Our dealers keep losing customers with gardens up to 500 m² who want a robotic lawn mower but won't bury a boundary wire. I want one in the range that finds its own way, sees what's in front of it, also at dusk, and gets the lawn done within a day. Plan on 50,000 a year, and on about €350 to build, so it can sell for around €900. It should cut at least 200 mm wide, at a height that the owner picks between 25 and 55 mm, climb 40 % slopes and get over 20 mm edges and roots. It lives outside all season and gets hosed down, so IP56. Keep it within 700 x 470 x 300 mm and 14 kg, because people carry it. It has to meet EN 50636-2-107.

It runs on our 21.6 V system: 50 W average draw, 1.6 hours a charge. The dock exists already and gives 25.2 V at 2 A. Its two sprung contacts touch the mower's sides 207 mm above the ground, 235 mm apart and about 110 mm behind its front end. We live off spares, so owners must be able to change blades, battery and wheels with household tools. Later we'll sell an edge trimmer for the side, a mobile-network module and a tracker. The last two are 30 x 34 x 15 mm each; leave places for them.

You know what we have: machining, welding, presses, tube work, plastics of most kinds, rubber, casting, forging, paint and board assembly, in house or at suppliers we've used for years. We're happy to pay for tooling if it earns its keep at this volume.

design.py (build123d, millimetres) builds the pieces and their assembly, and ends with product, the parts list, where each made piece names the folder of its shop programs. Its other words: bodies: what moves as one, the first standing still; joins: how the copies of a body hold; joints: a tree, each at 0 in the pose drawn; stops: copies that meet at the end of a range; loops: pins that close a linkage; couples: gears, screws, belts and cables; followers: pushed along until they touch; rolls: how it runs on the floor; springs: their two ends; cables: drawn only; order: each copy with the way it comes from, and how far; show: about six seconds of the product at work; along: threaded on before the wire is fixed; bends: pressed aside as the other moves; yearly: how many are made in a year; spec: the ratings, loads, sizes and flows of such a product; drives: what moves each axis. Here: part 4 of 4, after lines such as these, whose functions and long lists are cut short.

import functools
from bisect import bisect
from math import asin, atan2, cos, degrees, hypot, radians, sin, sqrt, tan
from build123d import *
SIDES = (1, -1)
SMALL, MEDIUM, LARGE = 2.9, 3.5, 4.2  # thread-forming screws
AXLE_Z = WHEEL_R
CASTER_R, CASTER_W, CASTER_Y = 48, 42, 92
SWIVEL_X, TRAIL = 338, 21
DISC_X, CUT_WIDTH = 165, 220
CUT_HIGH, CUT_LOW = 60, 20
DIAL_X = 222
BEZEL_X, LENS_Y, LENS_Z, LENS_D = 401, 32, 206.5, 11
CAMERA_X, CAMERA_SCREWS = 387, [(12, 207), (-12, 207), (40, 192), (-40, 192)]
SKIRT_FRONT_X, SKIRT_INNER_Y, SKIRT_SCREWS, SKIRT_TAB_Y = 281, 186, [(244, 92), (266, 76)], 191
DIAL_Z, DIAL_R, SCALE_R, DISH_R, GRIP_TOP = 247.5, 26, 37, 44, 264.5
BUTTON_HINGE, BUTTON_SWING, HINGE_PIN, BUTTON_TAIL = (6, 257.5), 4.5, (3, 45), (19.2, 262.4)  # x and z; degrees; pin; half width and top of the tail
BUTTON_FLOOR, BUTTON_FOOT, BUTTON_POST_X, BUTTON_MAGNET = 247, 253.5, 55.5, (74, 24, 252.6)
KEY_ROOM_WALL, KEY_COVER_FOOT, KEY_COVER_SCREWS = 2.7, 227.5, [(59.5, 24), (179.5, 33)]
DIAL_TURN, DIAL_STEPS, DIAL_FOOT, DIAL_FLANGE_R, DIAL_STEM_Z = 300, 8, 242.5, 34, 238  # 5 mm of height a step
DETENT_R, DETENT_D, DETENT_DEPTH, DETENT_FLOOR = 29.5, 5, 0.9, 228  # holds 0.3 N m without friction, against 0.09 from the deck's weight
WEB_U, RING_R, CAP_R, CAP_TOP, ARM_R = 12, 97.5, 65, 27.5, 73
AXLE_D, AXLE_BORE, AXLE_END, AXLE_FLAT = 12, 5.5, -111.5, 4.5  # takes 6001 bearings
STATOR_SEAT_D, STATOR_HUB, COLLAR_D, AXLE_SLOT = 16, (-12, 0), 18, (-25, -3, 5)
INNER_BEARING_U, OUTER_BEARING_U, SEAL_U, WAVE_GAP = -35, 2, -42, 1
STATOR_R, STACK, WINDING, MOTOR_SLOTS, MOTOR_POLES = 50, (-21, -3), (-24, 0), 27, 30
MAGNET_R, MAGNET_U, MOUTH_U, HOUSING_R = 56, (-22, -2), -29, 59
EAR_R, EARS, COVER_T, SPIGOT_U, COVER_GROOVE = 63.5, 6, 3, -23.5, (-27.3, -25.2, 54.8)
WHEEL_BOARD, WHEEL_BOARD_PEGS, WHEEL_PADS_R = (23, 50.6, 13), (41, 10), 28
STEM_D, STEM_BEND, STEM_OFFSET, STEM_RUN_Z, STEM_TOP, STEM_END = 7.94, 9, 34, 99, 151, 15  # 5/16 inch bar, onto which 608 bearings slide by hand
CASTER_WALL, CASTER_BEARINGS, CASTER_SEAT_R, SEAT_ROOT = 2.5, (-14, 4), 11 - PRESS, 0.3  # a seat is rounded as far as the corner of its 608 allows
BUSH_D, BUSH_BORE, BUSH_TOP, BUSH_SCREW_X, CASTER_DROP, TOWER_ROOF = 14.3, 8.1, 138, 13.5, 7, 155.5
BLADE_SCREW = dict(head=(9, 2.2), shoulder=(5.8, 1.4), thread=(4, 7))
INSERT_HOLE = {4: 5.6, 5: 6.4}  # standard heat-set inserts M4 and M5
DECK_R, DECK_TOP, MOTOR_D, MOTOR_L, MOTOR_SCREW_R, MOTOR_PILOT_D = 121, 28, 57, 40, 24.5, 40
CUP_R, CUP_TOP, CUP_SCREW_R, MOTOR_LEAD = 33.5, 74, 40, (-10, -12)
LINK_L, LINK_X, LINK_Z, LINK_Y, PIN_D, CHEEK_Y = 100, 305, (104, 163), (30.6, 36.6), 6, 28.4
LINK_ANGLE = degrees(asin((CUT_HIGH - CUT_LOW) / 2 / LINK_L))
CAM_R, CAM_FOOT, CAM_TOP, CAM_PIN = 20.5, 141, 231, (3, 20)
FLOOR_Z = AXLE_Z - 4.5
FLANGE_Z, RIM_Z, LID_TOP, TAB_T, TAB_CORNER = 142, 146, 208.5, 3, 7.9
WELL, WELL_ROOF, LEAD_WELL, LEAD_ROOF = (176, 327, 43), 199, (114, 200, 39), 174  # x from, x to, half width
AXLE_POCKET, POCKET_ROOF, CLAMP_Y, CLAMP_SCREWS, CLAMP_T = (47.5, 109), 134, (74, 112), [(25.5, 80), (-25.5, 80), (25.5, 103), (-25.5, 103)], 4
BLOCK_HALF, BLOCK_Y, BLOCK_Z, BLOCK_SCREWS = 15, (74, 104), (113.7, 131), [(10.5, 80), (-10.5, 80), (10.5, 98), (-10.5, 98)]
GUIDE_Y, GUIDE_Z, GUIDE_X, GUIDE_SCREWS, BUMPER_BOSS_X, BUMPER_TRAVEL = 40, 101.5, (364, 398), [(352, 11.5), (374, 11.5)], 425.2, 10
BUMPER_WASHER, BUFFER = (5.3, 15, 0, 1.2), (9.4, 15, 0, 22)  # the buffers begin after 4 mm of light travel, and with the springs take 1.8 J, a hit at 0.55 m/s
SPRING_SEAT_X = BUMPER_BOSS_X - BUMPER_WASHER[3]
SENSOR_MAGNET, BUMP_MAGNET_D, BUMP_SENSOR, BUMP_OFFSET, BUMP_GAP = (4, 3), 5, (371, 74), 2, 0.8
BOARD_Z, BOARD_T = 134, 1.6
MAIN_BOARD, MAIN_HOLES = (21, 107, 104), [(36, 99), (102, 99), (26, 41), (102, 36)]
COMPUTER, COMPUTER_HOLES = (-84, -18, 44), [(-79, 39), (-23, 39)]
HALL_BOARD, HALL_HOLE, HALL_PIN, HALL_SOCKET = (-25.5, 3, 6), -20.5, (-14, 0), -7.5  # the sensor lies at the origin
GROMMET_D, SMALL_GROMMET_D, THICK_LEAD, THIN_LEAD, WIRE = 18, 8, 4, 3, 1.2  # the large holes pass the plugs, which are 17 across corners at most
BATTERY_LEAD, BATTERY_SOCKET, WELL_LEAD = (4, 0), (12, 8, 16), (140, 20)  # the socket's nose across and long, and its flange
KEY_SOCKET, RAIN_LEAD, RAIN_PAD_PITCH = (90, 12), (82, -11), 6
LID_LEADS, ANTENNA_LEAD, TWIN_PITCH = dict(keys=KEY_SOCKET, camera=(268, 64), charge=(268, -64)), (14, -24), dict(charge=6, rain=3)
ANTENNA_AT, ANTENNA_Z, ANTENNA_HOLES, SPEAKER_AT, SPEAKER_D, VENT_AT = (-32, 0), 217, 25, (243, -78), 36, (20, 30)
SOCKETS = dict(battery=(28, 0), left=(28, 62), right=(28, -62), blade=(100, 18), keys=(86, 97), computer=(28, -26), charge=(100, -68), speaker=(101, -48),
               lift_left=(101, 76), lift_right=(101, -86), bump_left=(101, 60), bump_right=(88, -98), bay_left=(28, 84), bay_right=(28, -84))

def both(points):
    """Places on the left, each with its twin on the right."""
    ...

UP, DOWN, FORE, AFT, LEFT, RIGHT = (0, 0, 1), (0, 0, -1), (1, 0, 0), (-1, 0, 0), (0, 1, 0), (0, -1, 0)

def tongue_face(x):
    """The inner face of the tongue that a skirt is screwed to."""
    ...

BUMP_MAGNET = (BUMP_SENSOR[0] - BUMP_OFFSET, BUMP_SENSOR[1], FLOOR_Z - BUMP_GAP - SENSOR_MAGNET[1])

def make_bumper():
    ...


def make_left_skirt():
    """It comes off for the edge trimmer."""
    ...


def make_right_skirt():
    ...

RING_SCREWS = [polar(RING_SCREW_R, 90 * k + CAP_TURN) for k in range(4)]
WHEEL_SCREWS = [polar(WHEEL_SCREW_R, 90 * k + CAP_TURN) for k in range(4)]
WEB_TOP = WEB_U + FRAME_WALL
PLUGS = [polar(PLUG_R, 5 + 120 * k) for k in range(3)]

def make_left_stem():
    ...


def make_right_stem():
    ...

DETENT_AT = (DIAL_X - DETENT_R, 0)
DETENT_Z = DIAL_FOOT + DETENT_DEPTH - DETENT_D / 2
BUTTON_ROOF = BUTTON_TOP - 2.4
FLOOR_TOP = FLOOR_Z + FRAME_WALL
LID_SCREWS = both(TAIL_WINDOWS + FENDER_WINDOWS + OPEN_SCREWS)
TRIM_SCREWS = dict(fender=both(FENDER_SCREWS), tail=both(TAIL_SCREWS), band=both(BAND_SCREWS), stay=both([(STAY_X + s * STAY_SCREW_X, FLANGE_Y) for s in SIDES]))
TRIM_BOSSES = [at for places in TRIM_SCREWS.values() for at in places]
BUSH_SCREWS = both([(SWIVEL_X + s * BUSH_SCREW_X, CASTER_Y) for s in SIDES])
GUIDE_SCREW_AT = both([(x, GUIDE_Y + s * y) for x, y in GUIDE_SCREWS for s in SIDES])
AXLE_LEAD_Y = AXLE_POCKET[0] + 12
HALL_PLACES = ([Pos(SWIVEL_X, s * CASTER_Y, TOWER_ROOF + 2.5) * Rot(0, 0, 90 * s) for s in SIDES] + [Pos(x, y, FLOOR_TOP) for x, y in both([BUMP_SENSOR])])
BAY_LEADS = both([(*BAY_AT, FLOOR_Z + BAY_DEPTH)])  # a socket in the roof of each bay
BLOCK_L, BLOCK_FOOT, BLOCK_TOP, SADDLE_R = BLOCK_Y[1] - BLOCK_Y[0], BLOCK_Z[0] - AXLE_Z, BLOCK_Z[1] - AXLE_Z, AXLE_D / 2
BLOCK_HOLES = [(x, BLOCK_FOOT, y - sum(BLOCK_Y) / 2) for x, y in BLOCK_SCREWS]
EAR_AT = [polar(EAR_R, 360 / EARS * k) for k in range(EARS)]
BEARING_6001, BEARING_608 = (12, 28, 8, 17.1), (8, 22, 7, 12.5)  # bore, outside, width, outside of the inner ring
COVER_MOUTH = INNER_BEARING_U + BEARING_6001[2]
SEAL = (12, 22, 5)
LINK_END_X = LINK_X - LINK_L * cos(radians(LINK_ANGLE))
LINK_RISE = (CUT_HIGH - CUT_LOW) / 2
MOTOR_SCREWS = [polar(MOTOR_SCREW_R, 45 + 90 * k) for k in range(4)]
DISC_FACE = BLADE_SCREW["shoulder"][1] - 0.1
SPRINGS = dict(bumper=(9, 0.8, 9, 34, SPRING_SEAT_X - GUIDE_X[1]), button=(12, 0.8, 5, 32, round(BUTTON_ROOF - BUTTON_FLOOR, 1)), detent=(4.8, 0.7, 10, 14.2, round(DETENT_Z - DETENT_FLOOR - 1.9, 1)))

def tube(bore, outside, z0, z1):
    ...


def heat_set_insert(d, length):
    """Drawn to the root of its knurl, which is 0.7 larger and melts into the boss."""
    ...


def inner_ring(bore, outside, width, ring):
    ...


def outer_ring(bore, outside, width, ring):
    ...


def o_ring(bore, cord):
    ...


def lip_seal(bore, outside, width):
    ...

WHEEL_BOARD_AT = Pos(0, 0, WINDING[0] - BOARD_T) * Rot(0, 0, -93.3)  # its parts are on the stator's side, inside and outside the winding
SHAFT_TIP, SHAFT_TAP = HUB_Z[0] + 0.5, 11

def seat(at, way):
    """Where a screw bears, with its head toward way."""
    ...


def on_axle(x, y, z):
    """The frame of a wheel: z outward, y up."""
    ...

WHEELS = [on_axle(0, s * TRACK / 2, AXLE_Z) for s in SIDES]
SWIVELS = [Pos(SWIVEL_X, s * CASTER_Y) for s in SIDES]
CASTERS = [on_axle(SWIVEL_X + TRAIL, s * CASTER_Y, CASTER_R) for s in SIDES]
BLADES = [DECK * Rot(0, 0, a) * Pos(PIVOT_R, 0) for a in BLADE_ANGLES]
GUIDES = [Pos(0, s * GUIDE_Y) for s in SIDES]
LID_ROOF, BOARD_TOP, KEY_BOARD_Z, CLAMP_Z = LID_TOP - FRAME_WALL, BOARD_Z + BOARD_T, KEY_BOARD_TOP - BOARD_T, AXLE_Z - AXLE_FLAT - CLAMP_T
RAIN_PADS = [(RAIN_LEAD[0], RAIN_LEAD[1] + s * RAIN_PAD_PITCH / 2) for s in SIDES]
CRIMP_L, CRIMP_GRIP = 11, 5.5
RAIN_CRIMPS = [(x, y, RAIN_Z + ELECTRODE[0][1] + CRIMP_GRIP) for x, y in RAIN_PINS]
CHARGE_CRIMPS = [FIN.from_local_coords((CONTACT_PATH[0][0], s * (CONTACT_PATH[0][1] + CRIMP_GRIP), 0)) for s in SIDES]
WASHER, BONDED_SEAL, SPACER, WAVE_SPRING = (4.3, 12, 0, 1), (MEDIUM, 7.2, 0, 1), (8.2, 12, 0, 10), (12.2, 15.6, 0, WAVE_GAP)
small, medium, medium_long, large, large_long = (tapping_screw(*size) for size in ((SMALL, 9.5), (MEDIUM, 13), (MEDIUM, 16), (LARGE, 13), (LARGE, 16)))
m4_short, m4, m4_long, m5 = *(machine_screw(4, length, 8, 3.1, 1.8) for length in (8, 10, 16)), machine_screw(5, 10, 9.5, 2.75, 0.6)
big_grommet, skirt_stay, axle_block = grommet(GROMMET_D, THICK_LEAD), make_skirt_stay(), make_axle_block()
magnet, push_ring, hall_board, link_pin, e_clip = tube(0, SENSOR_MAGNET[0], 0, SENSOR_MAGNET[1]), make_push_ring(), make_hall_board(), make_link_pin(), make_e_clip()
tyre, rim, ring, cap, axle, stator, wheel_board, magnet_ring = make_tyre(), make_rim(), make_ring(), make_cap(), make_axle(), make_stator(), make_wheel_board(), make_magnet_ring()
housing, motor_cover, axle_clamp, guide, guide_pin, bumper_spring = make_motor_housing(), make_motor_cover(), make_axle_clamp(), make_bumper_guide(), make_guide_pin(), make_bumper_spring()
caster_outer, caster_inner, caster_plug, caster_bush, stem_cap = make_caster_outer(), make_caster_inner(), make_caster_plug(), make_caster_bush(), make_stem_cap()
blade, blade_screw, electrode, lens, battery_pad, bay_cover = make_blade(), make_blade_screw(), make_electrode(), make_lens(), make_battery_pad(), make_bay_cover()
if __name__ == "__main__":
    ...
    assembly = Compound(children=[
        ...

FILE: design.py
        *[at * seat((0, 0, DISC_FACE), DOWN) * heat_set_insert(4, 6) for at in BLADES],  # Disc insert
        *[at * blade for at in BLADES],  # Blade
        *[at * seat((0, 0, DISC_FACE - BLADE_SCREW["shoulder"][1]), DOWN) * blade_screw for at in BLADES],  # Blade screw
        Location() * make_bumper(),  # Bumper-1
        Location() * make_left_skirt(),  # Left skirt-1
        Location() * make_right_skirt(),  # Right skirt-1
        *[seat((x, s * (tongue_face(x) - 0.02), z), (0, -s, 0)) * medium for s in SIDES for x, z in SKIRT_SCREWS],  # Skirt screw
        *[at * seat((BUMPER_BOSS_X, 0, GUIDE_Z), AFT) * heat_set_insert(5, 8) for at in GUIDES],  # Bumper insert
        *[at * guide for at in GUIDES],  # Bumper guide
        *[seat((x, y, FLOOR_Z - TAB_T), DOWN) * medium for x, y in GUIDE_SCREW_AT],  # Guide screw
        *[at * seat((GUIDE_X[0], 0, GUIDE_Z), AFT) * guide_pin for at in GUIDES],  # Guide pin
        *[Pos(x, y, BUMP_MAGNET[2]) * tube(0, BUMP_MAGNET_D, 0, SENSOR_MAGNET[1]) for x, y in both([BUMP_MAGNET[:2]])],  # Bumper magnet
        *[at * seat((GUIDE_X[1], 0, GUIDE_Z), FORE) * bumper_spring for at in GUIDES],  # Bumper spring
        *[at * seat((SPRING_SEAT_X, 0, GUIDE_Z), AFT) * tube(*BUFFER) for at in GUIDES],  # Bumper buffer
        *[at * seat((SPRING_SEAT_X, 0, GUIDE_Z), FORE) * tube(*BUMPER_WASHER) for at in GUIDES],  # Bumper washer
        *[at * axle for at in WHEELS],  # Axle
        *[at * tube(THICK_LEAD, AXLE_BORE + 0.3, AXLE_END + 0.5, AXLE_END + 8.5) for at in WHEELS],  # Lead seal
        *[Pos(0, s * sum(CLAMP_Y) / 2, CLAMP_Z) * Rot(0, 0, 90 - 90 * s) * axle_clamp for s in SIDES],  # Axle clamp

        *[on_axle(0, s * sum(BLOCK_Y) / 2, AXLE_Z) * axle_block for s in SIDES],  # Axle block
        *[seat((x, s * y, CLAMP_Z), DOWN) * m4_long for s in SIDES for x, y in BLOCK_SCREWS],  # Block screw
        *[at * Pos(0, 0, COVER_MOUTH) * tube(*WAVE_SPRING) for at in WHEELS],  # Wave spring
        *[seat((x, s * y, CLAMP_Z), DOWN) * large_long for s in SIDES for x, y in CLAMP_SCREWS],  # Clamp screw
        *[at * stator for at in WHEELS],  # Stator
        *[at * WHEEL_BOARD_AT * wheel_board for at in WHEELS],  # Wheel board
        *[at * Pos(0, 0, u) * inner_ring(*BEARING_6001) for at in WHEELS for u in (INNER_BEARING_U, OUTER_BEARING_U)],  # Wheel bearing inner ring
        *[at * Pos(0, 0, u) * outer_ring(*BEARING_6001) for at in WHEELS for u in (INNER_BEARING_U, OUTER_BEARING_U)],  # Wheel bearing outer ring
        *[at * housing for at in WHEELS],  # Motor housing
        *[at * magnet_ring for at in WHEELS],  # Magnet ring
        *[at * motor_cover for at in WHEELS],  # Motor cover
        *[at * Pos(0, 0, sum(COVER_GROOVE[:2]) / 2) * o_ring(109, 1.5) for at in WHEELS],  # Motor O-ring
        *[at * Pos(0, 0, SEAL_U) * lip_seal(*SEAL) for at in WHEELS],  # Axle seal
        *[at * seat((x, y, MOUTH_U - COVER_T), DOWN) * m4 for at in WHEELS for x, y in EAR_AT],  # Motor screw
        *[at * rim for at in WHEELS],  # Rim
        *[at * tyre for at in WHEELS],  # Tyre
        *[at * ring for at in WHEELS],  # Wheel ring
        *[at * seat((x, y, WEB_U), DOWN) * small for at in WHEELS for x, y in RING_SCREWS],  # Ring screw
        *[at * Pos(x, y, WEB_TOP) * m5 for at in WHEELS for x, y in WHEEL_SCREWS],  # Wheel screw
        *[at * cap for at in WHEELS],  # Wheel cap
        SWIVELS[0] * make_left_stem(),  # Left stem-1
        SWIVELS[1] * make_right_stem(),  # Right stem-1
        *[at * caster_bush for at in SWIVELS],  # Caster bush
        *[seat((x, y, FLOOR_Z - TAB_T), DOWN) * medium for x, y in BUSH_SCREWS],  # Bush screw
        *[at * Pos(0, 0, BUSH_TOP + CASTER_DROP) * push_ring for at in SWIVELS],  # Stem ring
        *[at * stem_cap for at in SWIVELS],  # Stem cap
        *[at * Pos(0, 0, STEM_TOP) * magnet for at in SWIVELS],  # Lift magnet
        *[at * Rot(180, 0, 0) * caster_inner for at in CASTERS],  # Inner caster half
        *[at * caster_outer for at in CASTERS],  # Outer caster half
        *[at * Pos(0, 0, u) * inner_ring(*BEARING_608) for at in CASTERS for u in CASTER_BEARINGS],  # Caster bearing inner ring
        *[at * Pos(0, 0, u) * outer_ring(*BEARING_608) for at in CASTERS for u in CASTER_BEARINGS],  # Caster bearing outer ring
        *[at * Pos(0, 0, -CASTER_W / 2) * lip_seal(STEM_D, 18, 4) for at in CASTERS],  # Caster seal
        *[at * Pos(0, 0, CASTER_BEARINGS[0] + BEARING_608[2]) * push_ring for at in CASTERS],  # Caster ring
        *[at * Pos(0, 0, CASTER_BEARINGS[1] - SPACER[3] - 0.3) * tube(*SPACER) for at in CASTERS],  # Caster spacer
        *[at * Pos(x, y, 2.5) * small for at in CASTERS for x, y in PLUGS],  # Caster screw
        *[at * Pos(x, y, CASTER_W / 2) * caster_plug for at in CASTERS for x, y in PLUGS],  # Caster plug
    ])


# ================================================================ product
def copies(name, count, first=1):
    return [f"{name}-{k}" for k in range(first, first + count)]


def of_side(k, *pieces):
    """The copies on the left (0) or right (1) of pieces given by name, or by name and number a side."""
    return [copy for piece in pieces for name, count in [(piece, 1) if isinstance(piece, str) else piece] for copy in copies(name, count, 1 + k * count)]


def made(folder, material, finish, **more):
    return {"folder": folder, "material": material, "finish": finish, **more}


def bought(name, material, finish, grams, **more):
    return {"bought": name, "material": material, "finish": finish, "grams": grams, **more}


def thread(male, d, pitch, start, end):
    return {"male": male, "d": d, "pitch": pitch, "from": list(start), "to": list(end)}


def put(names, way=None, travel=40, **more):
    return {"put": [names] if isinstance(names, str) else list(names), **({"from": list(way), "travel": travel} if way else {}), **more}


def group(name, *steps):
    return {"group": name, "steps": list(steps)}


def joint(name, kind, on, at, axis, **more):
    return {"name": name, "type": kind, "on": on, "moves": name, "at": list(at), "axis": list(axis), **more}


def lead(d, *points, finish="black rubber"):
    """A cable through points on the chassis; a point may name another body first."""
    places = [Vector(p[-3:]) for p in points]
    ways = [((b - a).normalized() if b != a else Vector()) + ((c - b).normalized() if c != b else Vector()) for a, b, c in zip(places[:1] + places, places, places[1:] + places[-1:])]
    return {"d": d, "finish": finish, "through": [[p[0] if len(p) == 4 else "chassis", [round(v, 2) for v in at], [round(v, 3) for v in way.normalized()]] for p, at, way in zip(points, places, ways)]}


def plugged(name):
    """The last points of a cable that comes down into a socket of the main board."""
    return [(*SOCKETS[name], BOARD_TOP + rise) for rise in (11, 0)]


def through_lid(at):
    return [(*at, z) for z in (LID_TOP + 3, LID_ROOF - 4)]


SILVER, GRAPHITE, BLACK, GLOSS, RED = "#b9b7bb paint", "#3a3a3c plastic", "#232324 plastic", "#0e0e10 paint", "#c8323a plastic"
HAND, OUTWARD, INWARD = ("left", "right"), (LEFT, RIGHT), (RIGHT, LEFT)
STEMS = ("Left stem-1", "Right stem-1")
FRAME = "PP-GF30"
CAMERA = "stereo camera module with fill light, 120 degrees, 5 V 2 W, potted, IPX6"
BLADE_MOTOR = "brushless motor 57 mm, 21.6 V 70 W 2600 rpm, with Hall sensors, two ball bearings and shaft seal, IP65"
HUB_MOTOR = "frameless outer-rotor motor set 112 x 20, 21.6 V 40 W, 27 slots 30 poles, 3.6 N m"
# The metric screws, the guide pins and the blade screws come with a locking patch.
SCREWS = {f"TAPPING {SMALL}x9.5": ("Board", "Hall", "Antenna", "Speaker", "Camera", "Key", "Key cover", "Ring", "Caster"),
          f"TAPPING {MEDIUM}x13": ("Flank", "Nose", "Console", "Button", "Dial", "Cup", "Skirt", "Guide", "Bush", "Bay"), f"TAPPING {MEDIUM}x16": ("Cover",),
          f"TAPPING {LARGE}x13": ("Battery", "Trim", "Bracket top"), f"TAPPING {LARGE}x16": ("Lid", "Bracket", "Clamp"),
          "ISO7045 M4x8": ("Disc",), "ISO7045 M4x10": ("Blade motor", "Motor", "Hub"), "ISO7045 M4x16": ("Block",), "ISO7380 M5x10": ("Wheel",)}

PIECES = {
    "Tub": made("tub", FRAME, BLACK), "Lid": made("lid", FRAME, BLACK), "Battery cover": made("battery_cover", FRAME, BLACK), "Bay cover": made("bay_cover", FRAME, BLACK),
    "Lid gasket": made("lid_gasket", "silicone", "black rubber"), "Battery gasket": made("battery_gasket", "foam", "black foam"), "Battery pad": made("battery_pad", "foam", "black foam"),
    "Speaker gasket": made("speaker_gasket", "foam", "black foam"), "Key cover": made("key_cover", FRAME, BLACK), "Key gasket": made("key_gasket", "foam", "black foam"),
    "Top cover": made("top_cover", "ASA", GRAPHITE), "Upper shell": made("upper_shell", "ASA", SILVER), "Front shell": made("front_shell", "ASA", SILVER),
    "Left cheek": made("left_cheek", "PC-ABS", GLOSS), "Right cheek": made("right_cheek", "PC-ABS", GLOSS), "Camera face": made("camera_face", "PC-ABS", GLOSS),
    "Light window": made("light_window", "PC", "#2c2c30 plastic"), "Band": made("band", "ASA", BLACK), "Strip": made("strip", "PC", "#a02028 plastic"),
    "Left fender": made("left_fender", "ASA", GRAPHITE), "Right fender": made("right_fender", "ASA", GRAPHITE), "Tail": made("tail", "ASA", BLACK),
    "Bumper": made("bumper", "ASA", BLACK), "Left skirt": made("left_skirt", "ASA", BLACK), "Right skirt": made("right_skirt", "ASA", BLACK),
    "Skirt stay": made("skirt_stay", "PA6-GF30", BLACK), "Bumper guide": made("bumper_guide", "acetal (POM)", BLACK), "Bumper spring": made("bumper_spring", "stainless steel 304", "stainless steel"),
    "Left charging contact": made("left_contact", "phosphor bronze", "nickel"), "Right charging contact": made("right_contact", "phosphor bronze", "nickel"),
    "Rain electrode": made("electrode", "stainless steel 304", "stainless steel"),
    "Panel": made("panel", "PC", "clear"),
    "Console": made("console", "PC", "#0e0e10 plastic"), "Keypad": made("keypad", "silicone", "#1a1a1c rubber"), "Stop button": made("stop_button", "ASA", RED),
    "Button spring": made("button_spring", "stainless steel 304", "stainless steel"), "Detent spring": made("detent_spring", "stainless steel 304", "stainless steel"),
    "Dial": made("dial", "ASA", GRAPHITE), "Dial hub": made("dial_hub", "acetal (POM)", BLACK), "Scale ring": made("scale_ring", "ASA", BLACK), "Cam": made("cam", "PA6-GF30", BLACK),
    "Link bracket": made("link_bracket", "PA6-GF30", BLACK), "Lower link": made("lower_link", "PA6-GF30", BLACK), "Upper link": made("upper_link", "PA6-GF30", BLACK),
    "Link pin": made("link_pin", "stainless steel 304", "stainless steel"), "Deck": made("deck", FRAME, BLACK), "Motor cup": made("motor_cup", "PA6-GF30", BLACK),
    "Disc": made("disc", "PA6-GF30", BLACK), "Disc hub": made("disc_hub", "aluminium 6061-T6", "aluminium"), "Blade": made("blade", "stainless steel 420", "stainless steel"),
    "Blade screw": made("blade_screw", "stainless steel 304", "stainless steel", threads=[thread(True, 4, 0.7, (0, 0, -BLADE_SCREW["shoulder"][1]), (0, 0, -BLADE_SCREW["shoulder"][1] - BLADE_SCREW["thread"][1]))]),
    "Axle": made("axle", "steel C45", "zinc steel"), "Axle clamp": made("axle_clamp", "structural steel S355", "zinc steel"),
    "Axle block": made("axle_block", "aluminium 6061-T6", "aluminium", threads=[thread(False, 4, 0.7, (x, y, z), (x, BLOCK_TOP, z)) for x, y, z in BLOCK_HOLES]),
    "Motor housing": made("motor_housing", "aluminium A380", "aluminium"), "Motor cover": made("motor_cover", "aluminium A380", "aluminium"),
    "Rim": made("rim", FRAME, BLACK), "Tyre": made("tyre", "TPE", "#28282a rubber"), "Wheel ring": made("ring", "ASA", SILVER), "Wheel cap": made("cap", "ASA", GRAPHITE),
    "Left stem": made("left_stem", "stainless steel 304", "stainless steel"), "Right stem": made("right_stem", "stainless steel 304", "stainless steel"),
    "Caster bush": made("caster_bush", "acetal (POM)", BLACK), "Stem cap": made("stem_cap", "acetal (POM)", BLACK),
    "Inner caster half": made("caster_inner", FRAME, BLACK), "Outer caster half": made("caster_outer", FRAME, BLACK), "Caster plug": made("caster_plug", "TPE", "#28282a rubber"),
    "Main board": made("main_board", "FR4", "green"), "Key board": made("key_board", "FR4", "green"), "Hall board": made("hall_board", "FR4", "green"), "Wheel board": made("wheel_board", "FR4", "green"),
    **{f"{name} screw": {"bought": size} for size, names in SCREWS.items() for name in names},
    **{f"{name} washer": bought(f"large washer ISO 7093 {size}, stainless", "stainless steel", "stainless steel", grams) for name, size, grams in (("Button", "M4", 0.8), ("Hub", "M4", 0.8), ("Bumper", "M5", 1.5))},
    **{f"{name} pin": bought(f"{kind} {d} x {length}, stainless", "stainless steel", "stainless steel", round(0.056 * length, 1))  # the knurl that keeps the hinge pin in is left off
       for name, kind, (d, length) in (("Hinge", "knurled pin", HINGE_PIN), ("Cam", "dowel pin ISO 2338", CAM_PIN))},
    **{f"{name} insert": bought(f"heat-set insert M{d} x {length} for a {INSERT_HOLE[d]} hole, brass", "brass", "brass", grams, threads=[thread(False, d, pitch, (0, 0, 0), (0, 0, -length))])
       for name, d, pitch, length, grams in (("Disc", 4, 0.7, 6, 0.7), ("Bumper", 5, 0.8, 8, 0.9))},
    **{f"{name} splice": bought(f"crimp butt splice {size} mm2, tinned copper, under a sealing heat-shrink sleeve", "copper", "black rubber", 0.6) for name, size in (("Rain", 2.5), ("Charge", 4))},
    "Shaft key": bought("parallel key DIN 6885 A 2 x 2 x 10", "steel", "steel", 0.3), "Wave spring": bought("wave spring washer 12.2 x 15.6, 2 high free, 60 N at 1", "spring steel", "steel", 0.3),
    "Bumper buffer": bought("polyurethane buffer tube 15 x 9.4 x 22, 75 Shore A", "TPU", "black rubber", 3),
    "Link clip": {"bought": "DIN6799 5"}, "Detent ball": bought(f"stainless ball {DETENT_D} mm", "stainless steel", "stainless steel", 0.5),
    "Collar O-ring": {"bought": "ORING 20x2"}, "Motor O-ring": {"bought": "ORING 109x1.5"},
    "Button magnet": {"bought": "MAGNET 4x3"}, "Lift magnet": {"bought": "MAGNET 4x3"}, "Bumper magnet": {"bought": "MAGNET 5x3"},  # all with the south pole down, which turns the switches on from either side
    **{f"{name} bearing {ring} ring": bought(f"sealed ball bearing {size}-2RS", "steel", "steel", grams * share) for name, size, grams in (("Wheel", 6001, 21), ("Caster", 608, 12)) for ring, share in (("inner", 0.3), ("outer", 0.7))},
    **{name: bought("push-on clip ZA 8 x 13 x 0.25, stainless", "stainless steel", "stainless steel", 0.15, flexible=True) for name in ("Stem ring", "Caster ring")},
    "Axle seal": bought("radial shaft seal 12 x 22 x 5, NBR", "rubber NBR", "black rubber", 2), "Caster seal": bought("radial shaft seal 8 x 18 x 4, NBR", "rubber NBR", "black rubber", 1),
    "Grommet": bought("split cable grommet 18 x 4 for 3.5 mm walls, EPDM, IP66", "rubber EPDM", "black rubber", 2.5), "Vent": bought("snap-in membrane vent 8 mm, IP67", "TPE", BLACK, 1),
    **{f"{name} grommet": bought(f"split cable grommet {size} for 3.5 mm walls, EPDM, IP66", "rubber EPDM", "black rubber", grams)
       for name, size, grams in (("Antenna", "8 x 3", 0.5), ("Charge", "18, two bores of 3", 2.5), ("Rain", "8, two bores of 1.2", 0.5))},
    "Lead seal": bought("cable seal for a 4 mm lead in a 5.5 mm bore, silicone", "silicone", "black rubber", 0.2),
    "Cover seal": bought("bonded seal M3.5, 7.2 x 1, stainless, with a self-centring NBR lip that keeps it on its screw", "stainless steel", "stainless steel", 0.2), "Caster spacer": bought("spacer 8.2 x 12 x 10, nylon", "nylon", BLACK, 0.7),
    "Battery socket": bought("snap-in battery socket 12 mm, keyed, five poles, 20 A, with lead", "nylon", BLACK, 4),
    "Bay socket": bought("snap-in socket 12 mm, keyed, five poles, 2 A, IP67, with seal, blind cap and lead", "nylon", BLACK, 4),
    "Guide pin": bought("shoulder screw ISO 7379 6 x 60, M5, stainless", "stainless steel", "stainless steel", 17, threads=[thread(True, 5, 0.8, (0, 0, GUIDE_X[0] - SPRING_SEAT_X), (0, 0, GUIDE_X[0] - SPRING_SEAT_X - 9.5))]),
    "Stator": bought(HUB_MOTOR, "steel", "copper", 850), "Magnet ring": bought(HUB_MOTOR, "steel", "nickel", 260),
    "Blade motor": bought(BLADE_MOTOR, "aluminium", "aluminium", 400, threads=[thread(False, 4, 0.7, (x, y, DECK_TOP), (x, y, DECK_TOP + 9)) for x, y in MOTOR_SCREWS]),
    "Blade rotor": bought(BLADE_MOTOR, "steel", "steel", 110, threads=[thread(False, 4, 0.7, (0, 0, SHAFT_TIP), (0, 0, SHAFT_TIP + SHAFT_TAP))]),
    "Battery": bought("lithium-ion battery pack 6S1P 21700, 21.6 V 4 Ah 20 A, with protection board and thermistor", "ABS", BLACK, 700),
    "Computer": bought("vision and RTK computer module 5 V 8 W, with Wi-Fi, Bluetooth, 868 MHz radio and heat spreader", "aluminium", "aluminium", 130),
    "Antenna": bought("dual-band GNSS patch antenna 3.3 V, potted, on its ground plate", "ceramic", "#d8cdb4 plastic", 60),
    "Speaker": bought("waterproof speaker 36 mm, 8 ohm 2 W", "steel", BLACK, 22),
    "Camera": bought(CAMERA, "aluminium", BLACK, 45), "Camera lens": bought(CAMERA, "glass", "#14161e paint", 3),
}


def caster_steps(k):
    hand, out, inn = HAND[k], OUTWARD[k], INWARD[k]
    bearings = list(zip(of_side(k, ("Caster bearing inner ring", 2)), of_side(k, ("Caster bearing outer ring", 2))))
    return [group(f"{hand} stem cap", put(of_side(k, "Stem cap")), put(of_side(k, "Lift magnet"), DOWN, 12)),
            group(f"{hand} stem", put(STEMS[k]), put(of_side(k, "Caster bush"), UP), put(of_side(k, "Stem ring"), UP, 10), put(f"@{hand} stem cap", UP, 10)),
            put(f"@{hand} stem", DOWN, 50), put([f"Bush screw-{n + k}" for n in (1, 3)], DOWN, 15),
            group(f"{hand} inner half", put(of_side(k, "Inner caster half")), put(bearings[0], out, 20), put(of_side(k, "Caster seal"), inn, 8)),
            put(f"@{hand} inner half", out, 45), put(of_side(k, "Caster ring"), out, 25), put(of_side(k, "Caster spacer"), out, 25),
            group(f"{hand} outer half", put(of_side(k, "Outer caster half")), put(bearings[1], inn, 15)),
            put(f"@{hand} outer half", out, 25), put(of_side(k, ("Caster screw", 3)), out, 30), put(of_side(k, ("Caster plug", 3)), out, 8)]


def motor_steps(k):
    """The bearings are pressed in by their outer rings, and then slide onto the axle."""
    hand, out, inn = HAND[k], OUTWARD[k], INWARD[k]
    bearings = list(zip(of_side(k, ("Wheel bearing inner ring", 2)), of_side(k, ("Wheel bearing outer ring", 2))))
    return [group(f"{hand} rotor", put(of_side(k, "Motor housing")), put(of_side(k, "Magnet ring"), inn), put(bearings[1], inn, 45)),
            group(f"{hand} motor cover", put(of_side(k, "Motor cover")), put(bearings[0], out, 15), put(of_side(k, "Axle seal"), inn, 10), put(of_side(k, "Motor O-ring"), out, 10)),
            group(f"{hand} motor", put(of_side(k, "Axle")), put(of_side(k, "Stator"), inn, 120), put(of_side(k, "Wheel board"), inn, 10), put(of_side(k, "Wave spring"), inn, 90),
                  put(f"@{hand} rotor", out, 50), put(f"@{hand} motor cover", inn, 95), put(of_side(k, ("Motor screw", EARS)), inn, 12), put(of_side(k, "Lead seal"), inn, 12),
                  put(of_side(k, "Axle block"), UP, 15), put(of_side(k, "Axle clamp"), DOWN, 10), put(of_side(k, ("Block screw", 4)), DOWN, 18)),
            put(f"@{hand} motor", DOWN, 90), put(of_side(k, ("Clamp screw", 4)), DOWN, 18)]


def wheel_steps(k):
    hand, out, inn = HAND[k], OUTWARD[k], INWARD[k]
    return [group(f"{hand} wheel", put(of_side(k, "Rim")), put(of_side(k, "Tyre"), in_place="poured"),  # injected over the rim
                  put(of_side(k, "Wheel ring"), out, 12), put(of_side(k, ("Ring screw", 4)), inn, 12)),
            put(f"@{hand} wheel", out, 50), put(of_side(k, ("Wheel screw", 4)), out, 15), put(of_side(k, "Wheel cap"), out, 20)]


def trim_screws(name, side=None):
    """The screws of a piece of trim, or of its left (0) or right (1) copy."""
    return put([f"Trim screw-{TRIM_BOSSES.index(at) + 1}" for at in TRIM_SCREWS[name] if side is None or at[1] * SIDES[side] > 0], DOWN, 15)


def pin_steps(pins):
    """Link pins by number, the odd ones on the left; their clips go on from between the pivots."""
    return [put(f"Link pin-{n}", OUTWARD[1 - n % 2], 15) for n in pins] + [put([f"Link clip-{n}" for n in pins], FORE if pins[0] > 4 else AFT, 12)]


ORDER = [
    put("Tub-1"), put("Battery socket-1", DOWN, 10), put(copies("Bay socket", 2), DOWN, 10), put(copies("Hall board", 4), UP), put(copies("Hall screw", 4), UP),
    group("speaker", put("Speaker-1"), put("Speaker gasket-1", DOWN, 10)), put("@speaker", UP), put(copies("Speaker screw", 2), UP),
    # each piece of trim is screwed to the tub as it comes, and stays there when the lid is off
    put("Left fender-1", LEFT, 30), trim_screws("fender", 0), put("Right fender-1", RIGHT, 30), trim_screws("fender", 1), put("Tail-1", AFT, 30), trim_screws("tail"),
    group("band", put("Band-1"), put("Strip-1", FORE, 120)), put("@band", FORE, 110), trim_screws("band"),
    put("Skirt stay-1", DOWN, 10), trim_screws("stay", 0), put("Skirt stay-2", DOWN, 10), trim_screws("stay", 1),
    put("Collar O-ring-1", UP, 10), put("Cam-1", DOWN, 135), put("Cam pin-1", FORE, 20),
    group("blade motor", put(["Blade motor-1", "Blade rotor-1"]), put("Shaft key-1", FORE, 5), put("Disc hub-1", DOWN, 20), put("Hub washer-1", DOWN, 5), put("Hub screw-1", DOWN, 12)),
    group("motor cup", put("Motor cup-1"), put("Grommet-6", UP, 10)),
    group("lift", put("Deck-1"), put("@blade motor", UP, 30), put(copies("Blade motor screw", 4), DOWN), put("@motor cup", UP, 50), put(copies("Cup screw", 4), DOWN),
          put("Lower link-1", FORE, 20), *pin_steps([5, 6]), put("Link bracket-1", FORE, 30), *pin_steps([1, 2]), put("Upper link-1", path=[[0, 0, 8], [-25, 0, 0], [0, 0, 25]]), *pin_steps([7, 8]), *pin_steps([3, 4])),
    put("@lift", path=[[8, 0, 0], [0, 0, -140]]), put(copies("Bracket screw", 4), DOWN, 18), put(copies("Bracket top screw", 2), DOWN, 130),
    *motor_steps(0), *motor_steps(1),
    # the three motors' plugs come up through the floor, their grommets are closed round the leads, and all is plugged while the tub is open
    put(copies("Grommet", 3), UP, 10), put(["Main board-1", "Computer-1"], UP), put(copies("Board screw", 2 * len(MAIN_HOLES + COMPUTER_HOLES)), UP), put("Lid gasket-1", UP, 10),
    group("stop button", put("Stop button-1"), put(copies("Button magnet", 2), DOWN, 10)),
    group("key cover", put("Key cover-1"), put("Key gasket-1", UP, 10), put(["Grommet-7", "Rain grommet-1"], DOWN, 10)),
    group("console", put("Console-1"), put("Panel-1", UP, 15), put("Keypad-1", DOWN, 20), put("Button spring-1", UP, 20), put("@stop button", UP, 30), put("Hinge pin-1", LEFT, 50),
          put("Button washer-1", DOWN, 12), put("Button screw-1", DOWN, 22), put("Key board-1", DOWN, 15), put(copies("Key screw", 4), DOWN, 15), put("@key cover", DOWN, 15), put(copies("Key cover screw", 4), DOWN, 15),
          put("Detent spring-1", UP, 35), put("Detent ball-1", UP, 25), put("Dial-1", UP, 30), put("Dial hub-1", DOWN, 15), put("Dial screw-1", DOWN, 30), put("Scale ring-1", UP, 25)),
    group("camera", put("Camera face-1"), put("Light window-1", AFT, 25), put(["Camera-1", *copies("Camera lens", 2)], AFT, 30), put(copies("Camera screw", 4), AFT, 22)),
    *(group(f"{hand} cheek", put(f"{hand.capitalize()} cheek-1"), put(f"{hand.capitalize()} charging contact-1", OUTWARD[k], 22), put(of_side(k, "Charge splice"), INWARD[k], 8)) for k, hand in enumerate(HAND)),
    group("hood", put("Top cover-1"), put(copies("Rain electrode", 2), UP, 15), put(copies("Rain splice", 2), DOWN, 8), put("@console", DOWN, 60), put(copies("Console screw", 4), DOWN, 15), put("Upper shell-1", DOWN, 80),
          put("@left cheek", DOWN, 60), put("@right cheek", DOWN, 60), put("@camera", DOWN, 60), put(copies("Nose screw", 6), DOWN, 15)),
    *(group(f"cover screw {n}", put(f"Cover screw-{n}"), put(f"Cover seal-{n}", UP, 18)) for n in range(1, 7)),
    group("lid", put("Lid-1"), put("Vent-1", UP, 10), put("Antenna-1", UP, 10), put(copies("Antenna screw", 4), UP, 12), put("Front shell-1", UP, 130), put(copies("Flank screw", 4), DOWN, 60),
          put("@hood", UP, 90), *(put(f"@cover screw {n}", DOWN, 110) for n in range(1, 7)), put([*copies("Grommet", 2, 4), "Antenna grommet-1", "Charge grommet-1"], DOWN, 10)),
    # the lid's leads are long enough to be plugged while it is held 150 above the tub; dial and cam meet at the 60 mark
    put("@lid", UP, 160), put(copies("Lid screw", len(LID_SCREWS)), DOWN, 45),
    group("bumper", put("Bumper-1"), put(copies("Bumper insert", 2), AFT, 12), put(copies("Bumper magnet", 2), UP, 8), put(copies("Bumper washer", 2), AFT, 5), put(copies("Bumper buffer", 2), AFT, 10),
          put(copies("Bumper spring", 2), AFT, 25), put(copies("Bumper guide", 2), AFT, 30), put(copies("Guide pin", 2), AFT, 75)),
    put("@bumper", FORE, 220), put(copies("Guide screw", 8), DOWN, 110),
    put("Left skirt-1", LEFT, 30), put("Right skirt-1", RIGHT, 30), put(copies("Skirt screw", 2), RIGHT, 15), put(copies("Skirt screw", 2, 3), LEFT, 15),
    group("disc", put("Disc-1"), put(copies("Disc insert", 3), DOWN, 10), put(copies("Blade", 3), DOWN, 10), put(copies("Blade screw", 3), DOWN, 12)),
    put("@disc", DOWN, 20), put(copies("Disc screw", 3), DOWN, 20),
    *caster_steps(0), *caster_steps(1), *wheel_steps(0), *wheel_steps(1),
    group("pack", put("Battery-1"), put(copies("Battery pad", 2), DOWN, 10)), group("battery", put("Battery cover-1"), put("Battery gasket-1", UP, 10), put("@pack", UP, 55)),
    put("@battery", DOWN, 20), put(copies("Battery screw", 4), DOWN, 15), put(copies("Bay cover", 2), DOWN, 10), put(copies("Bay screw", 4), DOWN, 15),
]


def side_joins(k):
    one = lambda a, b, how: [*of_side(k, a), *of_side(k, b), how]
    outer = of_side(k, ("Wheel bearing outer ring", 2))
    small_outer = of_side(k, ("Caster bearing outer ring", 2))
    hand = HAND[k].capitalize()
    return [one("Stator", "Axle", "press"), one("Wheel board", "Stator", "glue"), one("Magnet ring", "Motor housing", "glue"), one("Axle seal", "Motor cover", "press"), one("Axle", "Axle clamp", "clamp"),
            one("Axle", "Axle block", "clamp"), [outer[0], *of_side(k, "Motor cover"), "press"], [outer[1], *of_side(k, "Motor housing"), "press"],
            one("Tyre", "Rim", "overmould"), one("Wheel cap", "Rim", "snap"),
            one("Lead seal", "Axle", "press"), [*of_side(k, "Caster bush"), "Tub-1", "press"], *([ring, STEMS[k], "clamp"] for ring in of_side(k, "Stem ring", "Caster ring")),
            # the casters' bearings are pressed into the wheel's halves and slide onto the stem; clip, spacer and shoulders keep them in place
            [*of_side(k, "Stem cap"), STEMS[k], "press"], one("Caster seal", "Inner caster half", "press"),
            [small_outer[0], *of_side(k, "Inner caster half"), "press"], [small_outer[1], *of_side(k, "Outer caster half"), "press"],
            *([plug, *of_side(k, "Outer caster half"), "press"] for plug in of_side(k, ("Caster plug", 3))),
            [f"{hand} charging contact-1", f"{hand} cheek-1", "glue"], [*of_side(k, "Rain electrode"), "Top cover-1", "glue"], [*of_side(k, "Battery pad"), "Battery-1", "glue"],
            [*of_side(k, "Bumper insert"), "Bumper-1", "press"],  # melted in, as are the disc's
            [*of_side(k, "Bumper magnet"), "Bumper-1", "glue"], [*of_side(k, "Button magnet"), "Stop button-1", "glue"],
            one("Bumper buffer", "Bumper washer", "glue"), one("Rain splice", "Rain electrode", "crimp"), [*of_side(k, "Charge splice"), f"{hand} charging contact-1", "crimp"]]


def wheel_lead(k):
    """From the wheel board, inside the stator's carrier, through its clip, and on a radius of three diameters into the axle."""
    s, r = SIDES[k], 3 * THICK_LEAD
    bend = [(0, r * (cos(radians(a)) - 1), STATOR_HUB[0] - 2.5 + r * (sin(radians(a)) - 1)) for a in (120, 90, 60, 30, 0)]
    inside = [tuple((WHEELS[k] * Pos(*p)).position) for p in ((0, -WHEEL_PADS_R - 1, WINDING[0] + 1.5), *bend, *((0, 0, u) for u in (-36, -50, -70, -95, -105, AXLE_END)))]
    return lead(THICK_LEAD, *inside, (0, s * AXLE_LEAD_Y, POCKET_ROOF - 3), (0, s * AXLE_LEAD_Y, POCKET_ROOF + 12), (14, s * (AXLE_LEAD_Y + 1), 162), *plugged(HAND[k]))


def charge_lead(k):
    s, aside = SIDES[k], SIDES[k] * TWIN_PITCH["charge"] / 2
    (x, y), end = LID_LEADS["charge"], CHARGE_CRIMPS[k] - Vector(0, s * CRIMP_GRIP, 0)
    over = [(318, 70, 213.5), (314, 20, 214), (302, -40, 218), (282, y + aside + 2, 223)] if s > 0 else [(315, -86, 213.5), (300, -74, 220), (282, y + aside, 223)]
    loop = [(254, y + aside, 187), (150, -72 + aside, 184), (50, -82 + aside, 182), (22 + aside, -62, 180), (50, -44 - aside, 178), (86, -60 - aside, 168)]
    return lead(THIN_LEAD, tuple(end), (end.X, end.Y - s * CRIMP_GRIP, end.Z), *over, *through_lid((x, y + aside)), *loop, *((px, py - aside / 2, z) for px, py, z in plugged("charge")), finish="red rubber" if s > 0 else "black rubber")


def rain_lead(k):
    (x, y, z), pad, hole = RAIN_CRIMPS[k], RAIN_PADS[k], (RAIN_LEAD[0], RAIN_LEAD[1] + SIDES[k] * TWIN_PITCH["rain"] / 2)
    return lead(WIRE, (x, y, z - CRIMP_GRIP), (x, y, z - CRIMP_L - 2), (x - 2, -70, 226), (x - 6, -42, 217 - 2 * SIDES[k]), (hole[0], hole[1] - 7, 217 - 2 * SIDES[k]),
                (*hole, KEY_COVER_FOOT - 4), (*hole, KEY_COVER_FOOT + 6), (*pad, KEY_BOARD_Z))


def speaker_lead(k):
    run = [(*SPEAKER_AT, FLOOR_TOP + 16), (*SPEAKER_AT, FLOOR_TOP + 21), (228, -74, 146), (170, -58, 146), (116, -50, 155), *plugged("speaker")]
    return lead(WIRE, *((x, y + SIDES[k], z) for x, y, z in run), finish=("red rubber", "black rubber")[k])


def hall_lead(n):
    s, (x, y, z) = SIDES[n % 2], tuple((HALL_PLACES[n] * Pos(HALL_SOCKET, 0, BOARD_T)).position)
    name = f"{'lift' if n < 2 else 'bump'}_{HAND[n % 2]}"
    run = [(x - 11, s * 83, 175), (300, s * 86, 166), (140, s * 86, 160)] if n < 2 else [(x - 7, s * 66, 138), (325, s * 58, 140), (290, s * 62, 148), (140, SOCKETS[name][1] * 0.97, 154)]
    return lead(THIN_LEAD, (x, y, z), (x, y, z + 7), *run, (SOCKETS[name][0] + 10, SOCKETS[name][1], 157), *plugged(name))


def bay_lead(k):
    s, (x, y, z) = SIDES[k], BAY_LEADS[k]
    return lead(THICK_LEAD, (x, y, z - BATTERY_SOCKET[1]), (x, y, z + 8), (x, y, z + 18), (-48, s * 80, 170), (12, s * 84, 162), *plugged(f"bay_{HAND[k]}"))


MOTOR_LEAD_AT = (DISC_X + MOTOR_LEAD[0], MOTOR_LEAD[1])
COMPUTER_SOCKETS = [(COMPUTER[1] - 6.5, y, BOARD_Z + 8) for y in (-26, -10, 22)]
LIFT_FLOAT = 5.3  # degrees that the links can rise above the highest setting

product = {
    "name": "Robotic lawn mower",
    "yearly": 50000,
    "pieces": PIECES,

    "bodies": {
        "chassis": ["Tub-1"],
        **{f"{hand} wheel": of_side(k, "Tyre", "Rim", "Wheel ring", ("Ring screw", 4), "Wheel cap", ("Wheel screw", 4), "Motor housing", "Magnet ring", "Motor cover", "Motor O-ring", "Axle seal",
                                    ("Motor screw", EARS), ("Wheel bearing outer ring", 2)) for k, hand in enumerate(HAND)},
        **{f"{hand} caster": [STEMS[k], *of_side(k, "Stem cap", "Lift magnet", "Stem ring", "Caster ring", "Caster spacer", ("Caster bearing inner ring", 2))] for k, hand in enumerate(HAND)},
        **{f"{hand} caster wheel": of_side(k, "Inner caster half", "Outer caster half", "Caster seal", ("Caster screw", 3), ("Caster plug", 3), ("Caster bearing outer ring", 2)) for k, hand in enumerate(HAND)},
        "dial": ["Dial-1", "Dial hub-1", "Dial screw-1", "Cam-1", "Cam pin-1"], "detent": ["Detent ball-1"], "upper link": ["Upper link-1"], "lower link": ["Lower link-1"],
        "deck": ["Deck-1", "Motor cup-1", "Blade motor-1", "Grommet-6", *copies("Cup screw", 4), *copies("Blade motor screw", 4), *copies("Link pin", 4, 5), *copies("Link clip", 4, 5)],
        "disc": ["Disc-1", "Disc hub-1", "Blade rotor-1", "Shaft key-1", "Hub washer-1", "Hub screw-1", *copies("Disc screw", 3), *copies("Disc insert", 3), *copies("Blade screw", 3)],
        **{f"blade {n}": [f"Blade-{n}"] for n in (1, 2, 3)},
        "bumper": ["Bumper-1", "Left skirt-1", "Right skirt-1", *copies("Skirt screw", 4), *copies("Bumper insert", 2), *copies("Bumper washer", 2), *copies("Bumper buffer", 2), *copies("Guide pin", 2), *copies("Bumper magnet", 2)],
        "stop button": ["Stop button-1", *copies("Button magnet", 2), "Button washer-1", "Button screw-1"],
    },
    "joins": [*side_joins(0), *side_joins(1), *([f"Grommet-{n}", wall, "press"] for n, wall in enumerate(["Tub-1"] * 3 + ["Lid-1"] * 2 + ["Motor cup-1", "Key cover-1"], 1)),
              ["Antenna grommet-1", "Lid-1", "press"], ["Charge grommet-1", "Lid-1", "press"], ["Rain grommet-1", "Key cover-1", "press"], ["Battery socket-1", "Tub-1", "snap"], *([socket, "Tub-1", "snap"] for socket in copies("Bay socket", 2)),
              ["Hinge pin-1", "Console-1", "press"], ["Cam pin-1", "Cam-1", "press"],
              ["Vent-1", "Lid-1", "snap"], ["Speaker gasket-1", "Speaker-1", "glue"], ["Panel-1", "Console-1", "glue"], ["Strip-1", "Band-1", "glue"], ["Light window-1", "Camera face-1", "glue"],
              ["Scale ring-1", "Console-1", "glue"], *([insert, "Disc-1", "press"] for insert in copies("Disc insert", 3)),
              # the link pins are a push fit only; head and clip keep them in
              *([f"Link clip-{n}", f"Link pin-{n}", "snap"] for n in range(1, 9)), *([f"Link pin-{n}", "Link bracket-1" if n < 5 else "Motor cup-1", "press"] for n in range(1, 9))],
    "joints": [
        *(joint(f"{hand} wheel", "hinge", "chassis", WHEELS[k].position, LEFT) for k, hand in enumerate(HAND)),
        *(joint(f"{hand} caster", "turn-slide", "chassis", (SWIVEL_X, SIDES[k] * CASTER_Y, BUSH_TOP), UP, range={"slide": [-CASTER_DROP, 0]}, lifted=True) for k, hand in enumerate(HAND)),
        *(joint(f"{hand} caster wheel", "hinge", f"{hand} caster", CASTERS[k].position, LEFT) for k, hand in enumerate(HAND)),
        joint("dial", "hinge", "chassis", (DIAL_X, 0, DIAL_Z), UP, range=[-DIAL_TURN, 0], holds_by=["Detent ball-1", "Dial-1"]),
        joint("detent", "slide", "chassis", (*DETENT_AT, DETENT_Z), UP, range=[-DETENT_DEPTH, 0]),
        joint("upper link", "hinge", "chassis", (LINK_X, 0, LINK_Z[1]), LEFT, range=[-2 * LINK_ANGLE, LIFT_FLOAT]),
        joint("lower link", "hinge", "chassis", (LINK_X, 0, LINK_Z[0]), LEFT),
        joint("deck", "hinge", "upper link", (LINK_END_X, 0, LINK_Z[1] + LINK_RISE), LEFT),
        joint("disc", "hinge", "deck", (DISC_X, 0, CUT_HIGH + DECK_TOP), UP),
        *(joint(f"blade {n}", "hinge", "disc", at.position, UP) for n, at in enumerate(BLADES, 1)),
        joint("bumper", "slide", "chassis", (GUIDE_X[1], 0, GUIDE_Z), AFT, range=[0, BUMPER_TRAVEL]),
        joint("stop button", "hinge", "chassis", (BUTTON_HINGE[0], 0, BUTTON_HINGE[1]), LEFT, range=[0, BUTTON_SWING]),
    ],
    "loops": [{"between": ["deck", "lower link"], "at": [LINK_END_X, 0, LINK_Z[0] + LINK_RISE], "axis": list(LEFT)}],
    # The links are a parallelogram: through the pin in its eye the lower link keeps the upper one's angle, and the deck stays level; given as ratios
    "couples": [{"follows": "lower link", "drive": "upper link", "ratio": 1, "between": ["Lower link-1", "Link pin-5"]}, {"follows": "deck", "drive": "upper link", "ratio": -1, "between": ["Link pin-5", "Lower link-1"]}],
    "followers": [{"joint": "upper link", "between": ["Upper link-1", "Cam-1"], "toward": -1}, {"joint": "detent", "between": ["Detent ball-1", "Dial-1"], "toward": 1}],
    "stops": [{"joint": "dial", "at": at, "between": ["Dial-1", "Console-1"]} for at in (0, -DIAL_TURN)]
    + [{"joint": "bumper", "at": 0, "between": ["Guide pin-1", "Bumper guide-1"]}, {"joint": "bumper", "at": BUMPER_TRAVEL, "between": ["Bumper-1", "Bumper guide-1"]},
       {"joint": "stop button", "at": 0, "between": ["Button washer-1", "Console-1"]}, {"joint": "stop button", "at": BUTTON_SWING, "between": ["Stop button-1", "Console-1"]}],
    "springs": [*({"copy": f"Bumper spring-{k + 1}", "from": ["chassis", [GUIDE_X[1], s * GUIDE_Y, GUIDE_Z]], "to": ["bumper", [SPRING_SEAT_X, s * GUIDE_Y, GUIDE_Z]]} for k, s in enumerate(SIDES)),
                {"copy": "Button spring-1", "from": ["chassis", [BUTTON_POST_X, 0, BUTTON_FLOOR]], "to": ["stop button", [BUTTON_POST_X, 0, BUTTON_ROOF]]},
                {"copy": "Detent spring-1", "from": ["chassis", [*DETENT_AT, DETENT_FLOOR]], "to": ["detent", [*DETENT_AT, DETENT_FLOOR + SPRINGS["detent"][4]]]}],
    "bends": [of_side(k, "Bumper buffer", "Bumper guide") for k in range(2)],
    "drives": [*({"joint": f"{hand} wheel", "by": of_side(k, "Stator", "Magnet ring"), "rated": 3.6, "peak": 8, "speed": 194} for k, hand in enumerate(HAND)),
               {"joint": "disc", "by": ["Blade motor-1", "Blade rotor-1"], "rated": 0.25, "peak": 0.35, "speed": 15600}],
    "rolls": {"along": list(FORE), "wheels": [[f"{hand} {wheel}", *of_side(k, *parts)] for k, hand in enumerate(HAND) for wheel, parts in (("wheel", ["Tyre"]), ("caster wheel", ["Outer caster half", "Inner caster half"]))]},
    # Supply rails, all made on the main board from the battery (its socket and lead, 21.6 V, 15 A fuse):
    #   Motor rail, 21.6 V, 15 A: through a switch that is closed only while the run latch is set; three MOSFET bridges, their 12 V gate supply and the brake relays.
    #   A resistor from the logic rail charges its capacitors while the controller starts, so the switch closes without a surge.
    #   Logic rail, 21.6 V, 1.5 A: through the main switch, which the power key or the dock closes and the controller holds. Switched off, the pack feeds nothing.
    #   5 V, 4 A: step-down from the logic rail; computer (computer lead), and through it the camera with its light (camera lead) and the antenna (coax); speaker amplifier (speaker lead);
    #   the bays' sockets, 0.5 A each, with a serial line to the controller (bay leads).
    #   3.3 V, 0.5 A: regulator from 5 V; controller, run latch, inertial sensor, key board (key lead) and all Hall sensors.
    # Charging: the dock's charger gives 25.2 V, 2 A to the nose contacts (charge leads). The controller senses that voltage, measures the current,
    # and closes the charge switch only while the pack is between 0 and 45 C and not full.
    # Wheel motors: a bridge each, 2.25 A rated and 5 A peak; phases and the wheel board's three Hall signals share the wheel lead. Blade motor: the third bridge, 3.6 and 5 A, blade lead.
    # A bridge loses 0.5 W in its six switches at 3.6 A. The controller drives and brakes each motor through its bridge, and caps travel at 0.4 m/s, also downhill.
    # Lift and bump sensors: controller inputs (Hall leads). Rain electrodes: key board (rain leads), then the key lead.
    # Run latch: cleared, without software, by either stop switch, a broken core of their circuit, both casters dropping, 8 A in a bridge or the watchdog; and by the controller (tilt, switching off).
    # Only the OK key sets it again, and only with the controller's consent. While it is clear, and with no supply at all, the motor rail's switch and all gate drivers are off,
    # relays short the wheel motors, and the blade motor runs down into its brake resistor. Shorted wheels brake the mower on a slope, but do not hold it; there is no mechanical brake.
    # Leads of several cores are drawn as one sheath, without their keyed plugs
    "cables": [
        lead(THICK_LEAD, (*BATTERY_LEAD, FLOOR_Z - BATTERY_SOCKET[1]), (*BATTERY_LEAD, FLOOR_Z + 8), (*BATTERY_LEAD, 147), (16, 0, 161), *plugged("battery"), finish="red rubber"),
        wheel_lead(0), wheel_lead(1),
        lead(THICK_LEAD, ("deck", *MOTOR_LEAD_AT, CUT_HIGH + DECK_TOP + MOTOR_L), ("deck", *MOTOR_LEAD_AT, CUT_HIGH + CUP_TOP + 4), (143, -24, 154), (126, -18, 154), (121, 2, 151), (133, 18, 156),
             (*WELL_LEAD, LEAD_ROOF - 3), (*WELL_LEAD, LEAD_ROOF + 7), (122, 21, 195), (104, 21, 178), *plugged("blade")),
        lead(THICK_LEAD, (*KEY_SOCKET, KEY_BOARD_Z), (*KEY_SOCKET, KEY_COVER_FOOT), *through_lid(KEY_SOCKET), (76, 13, 187), (20, 22, 189), (-40, 44, 190), (-54, 68, 188), (-28, 86, 182), (30, 90, 174), (72, 95, 163), *plugged("keys")),
        lead(THIN_LEAD, (ANTENNA_AT[0] + 28, -11, ANTENNA_Z + 4), (3, -14, 221), *through_lid(ANTENNA_LEAD), (6, -34, 190), (-25, -66, 188), (-68, -62, 184), (-74, -28, 180), (-42, -12, 170),
             (*COMPUTER_SOCKETS[1][:2], BOARD_Z + 18), COMPUTER_SOCKETS[1]),
        lead(THICK_LEAD, (CAMERA_X - BOARD_T - 9, 24, LENS_Z), (362, 26, 208), (320, 48, 222), (282, 62, 224), *through_lid(LID_LEADS["camera"]), (254, 64, 187), (150, 60, 180), (10, 60, 176), (-56, 56, 174), (-74, 36, 173), (-46, 22, 171),
             (*COMPUTER_SOCKETS[2][:2], BOARD_Z + 19), COMPUTER_SOCKETS[2]),
        lead(THICK_LEAD, COMPUTER_SOCKETS[0], (*COMPUTER_SOCKETS[0][:2], BOARD_Z + 14), (2, -26, 166), *plugged("computer")),
        charge_lead(0), charge_lead(1), *(hall_lead(n) for n in range(4)), bay_lead(0), bay_lead(1), speaker_lead(0), speaker_lead(1), rain_lead(0), rain_lead(1),
    ],
    "order": ORDER,
    "show": [{"move": {"roll": -250}, "seconds": 1},
             {"move": {"left caster.turn": 180, "right caster.turn": -180, "dial": -DIAL_TURN * 0.75}, "seconds": 1.5},
             {"move": {"roll": 450, "disc": 2160}, "seconds": 2.5, "steady": True},
             {"move": {"bumper": BUMPER_TRAVEL, "roll": 460, "disc": 2400}, "seconds": 0.3},
             {"move": {"bumper": 0, "roll": 380, "stop button": BUTTON_SWING}, "seconds": 0.7}],
    "spec": {"size": [625, 420, 270], "grams": 12230, "volts": 21.6, "watts": 50, "ip": 56, "run_hours": 1.6},
}
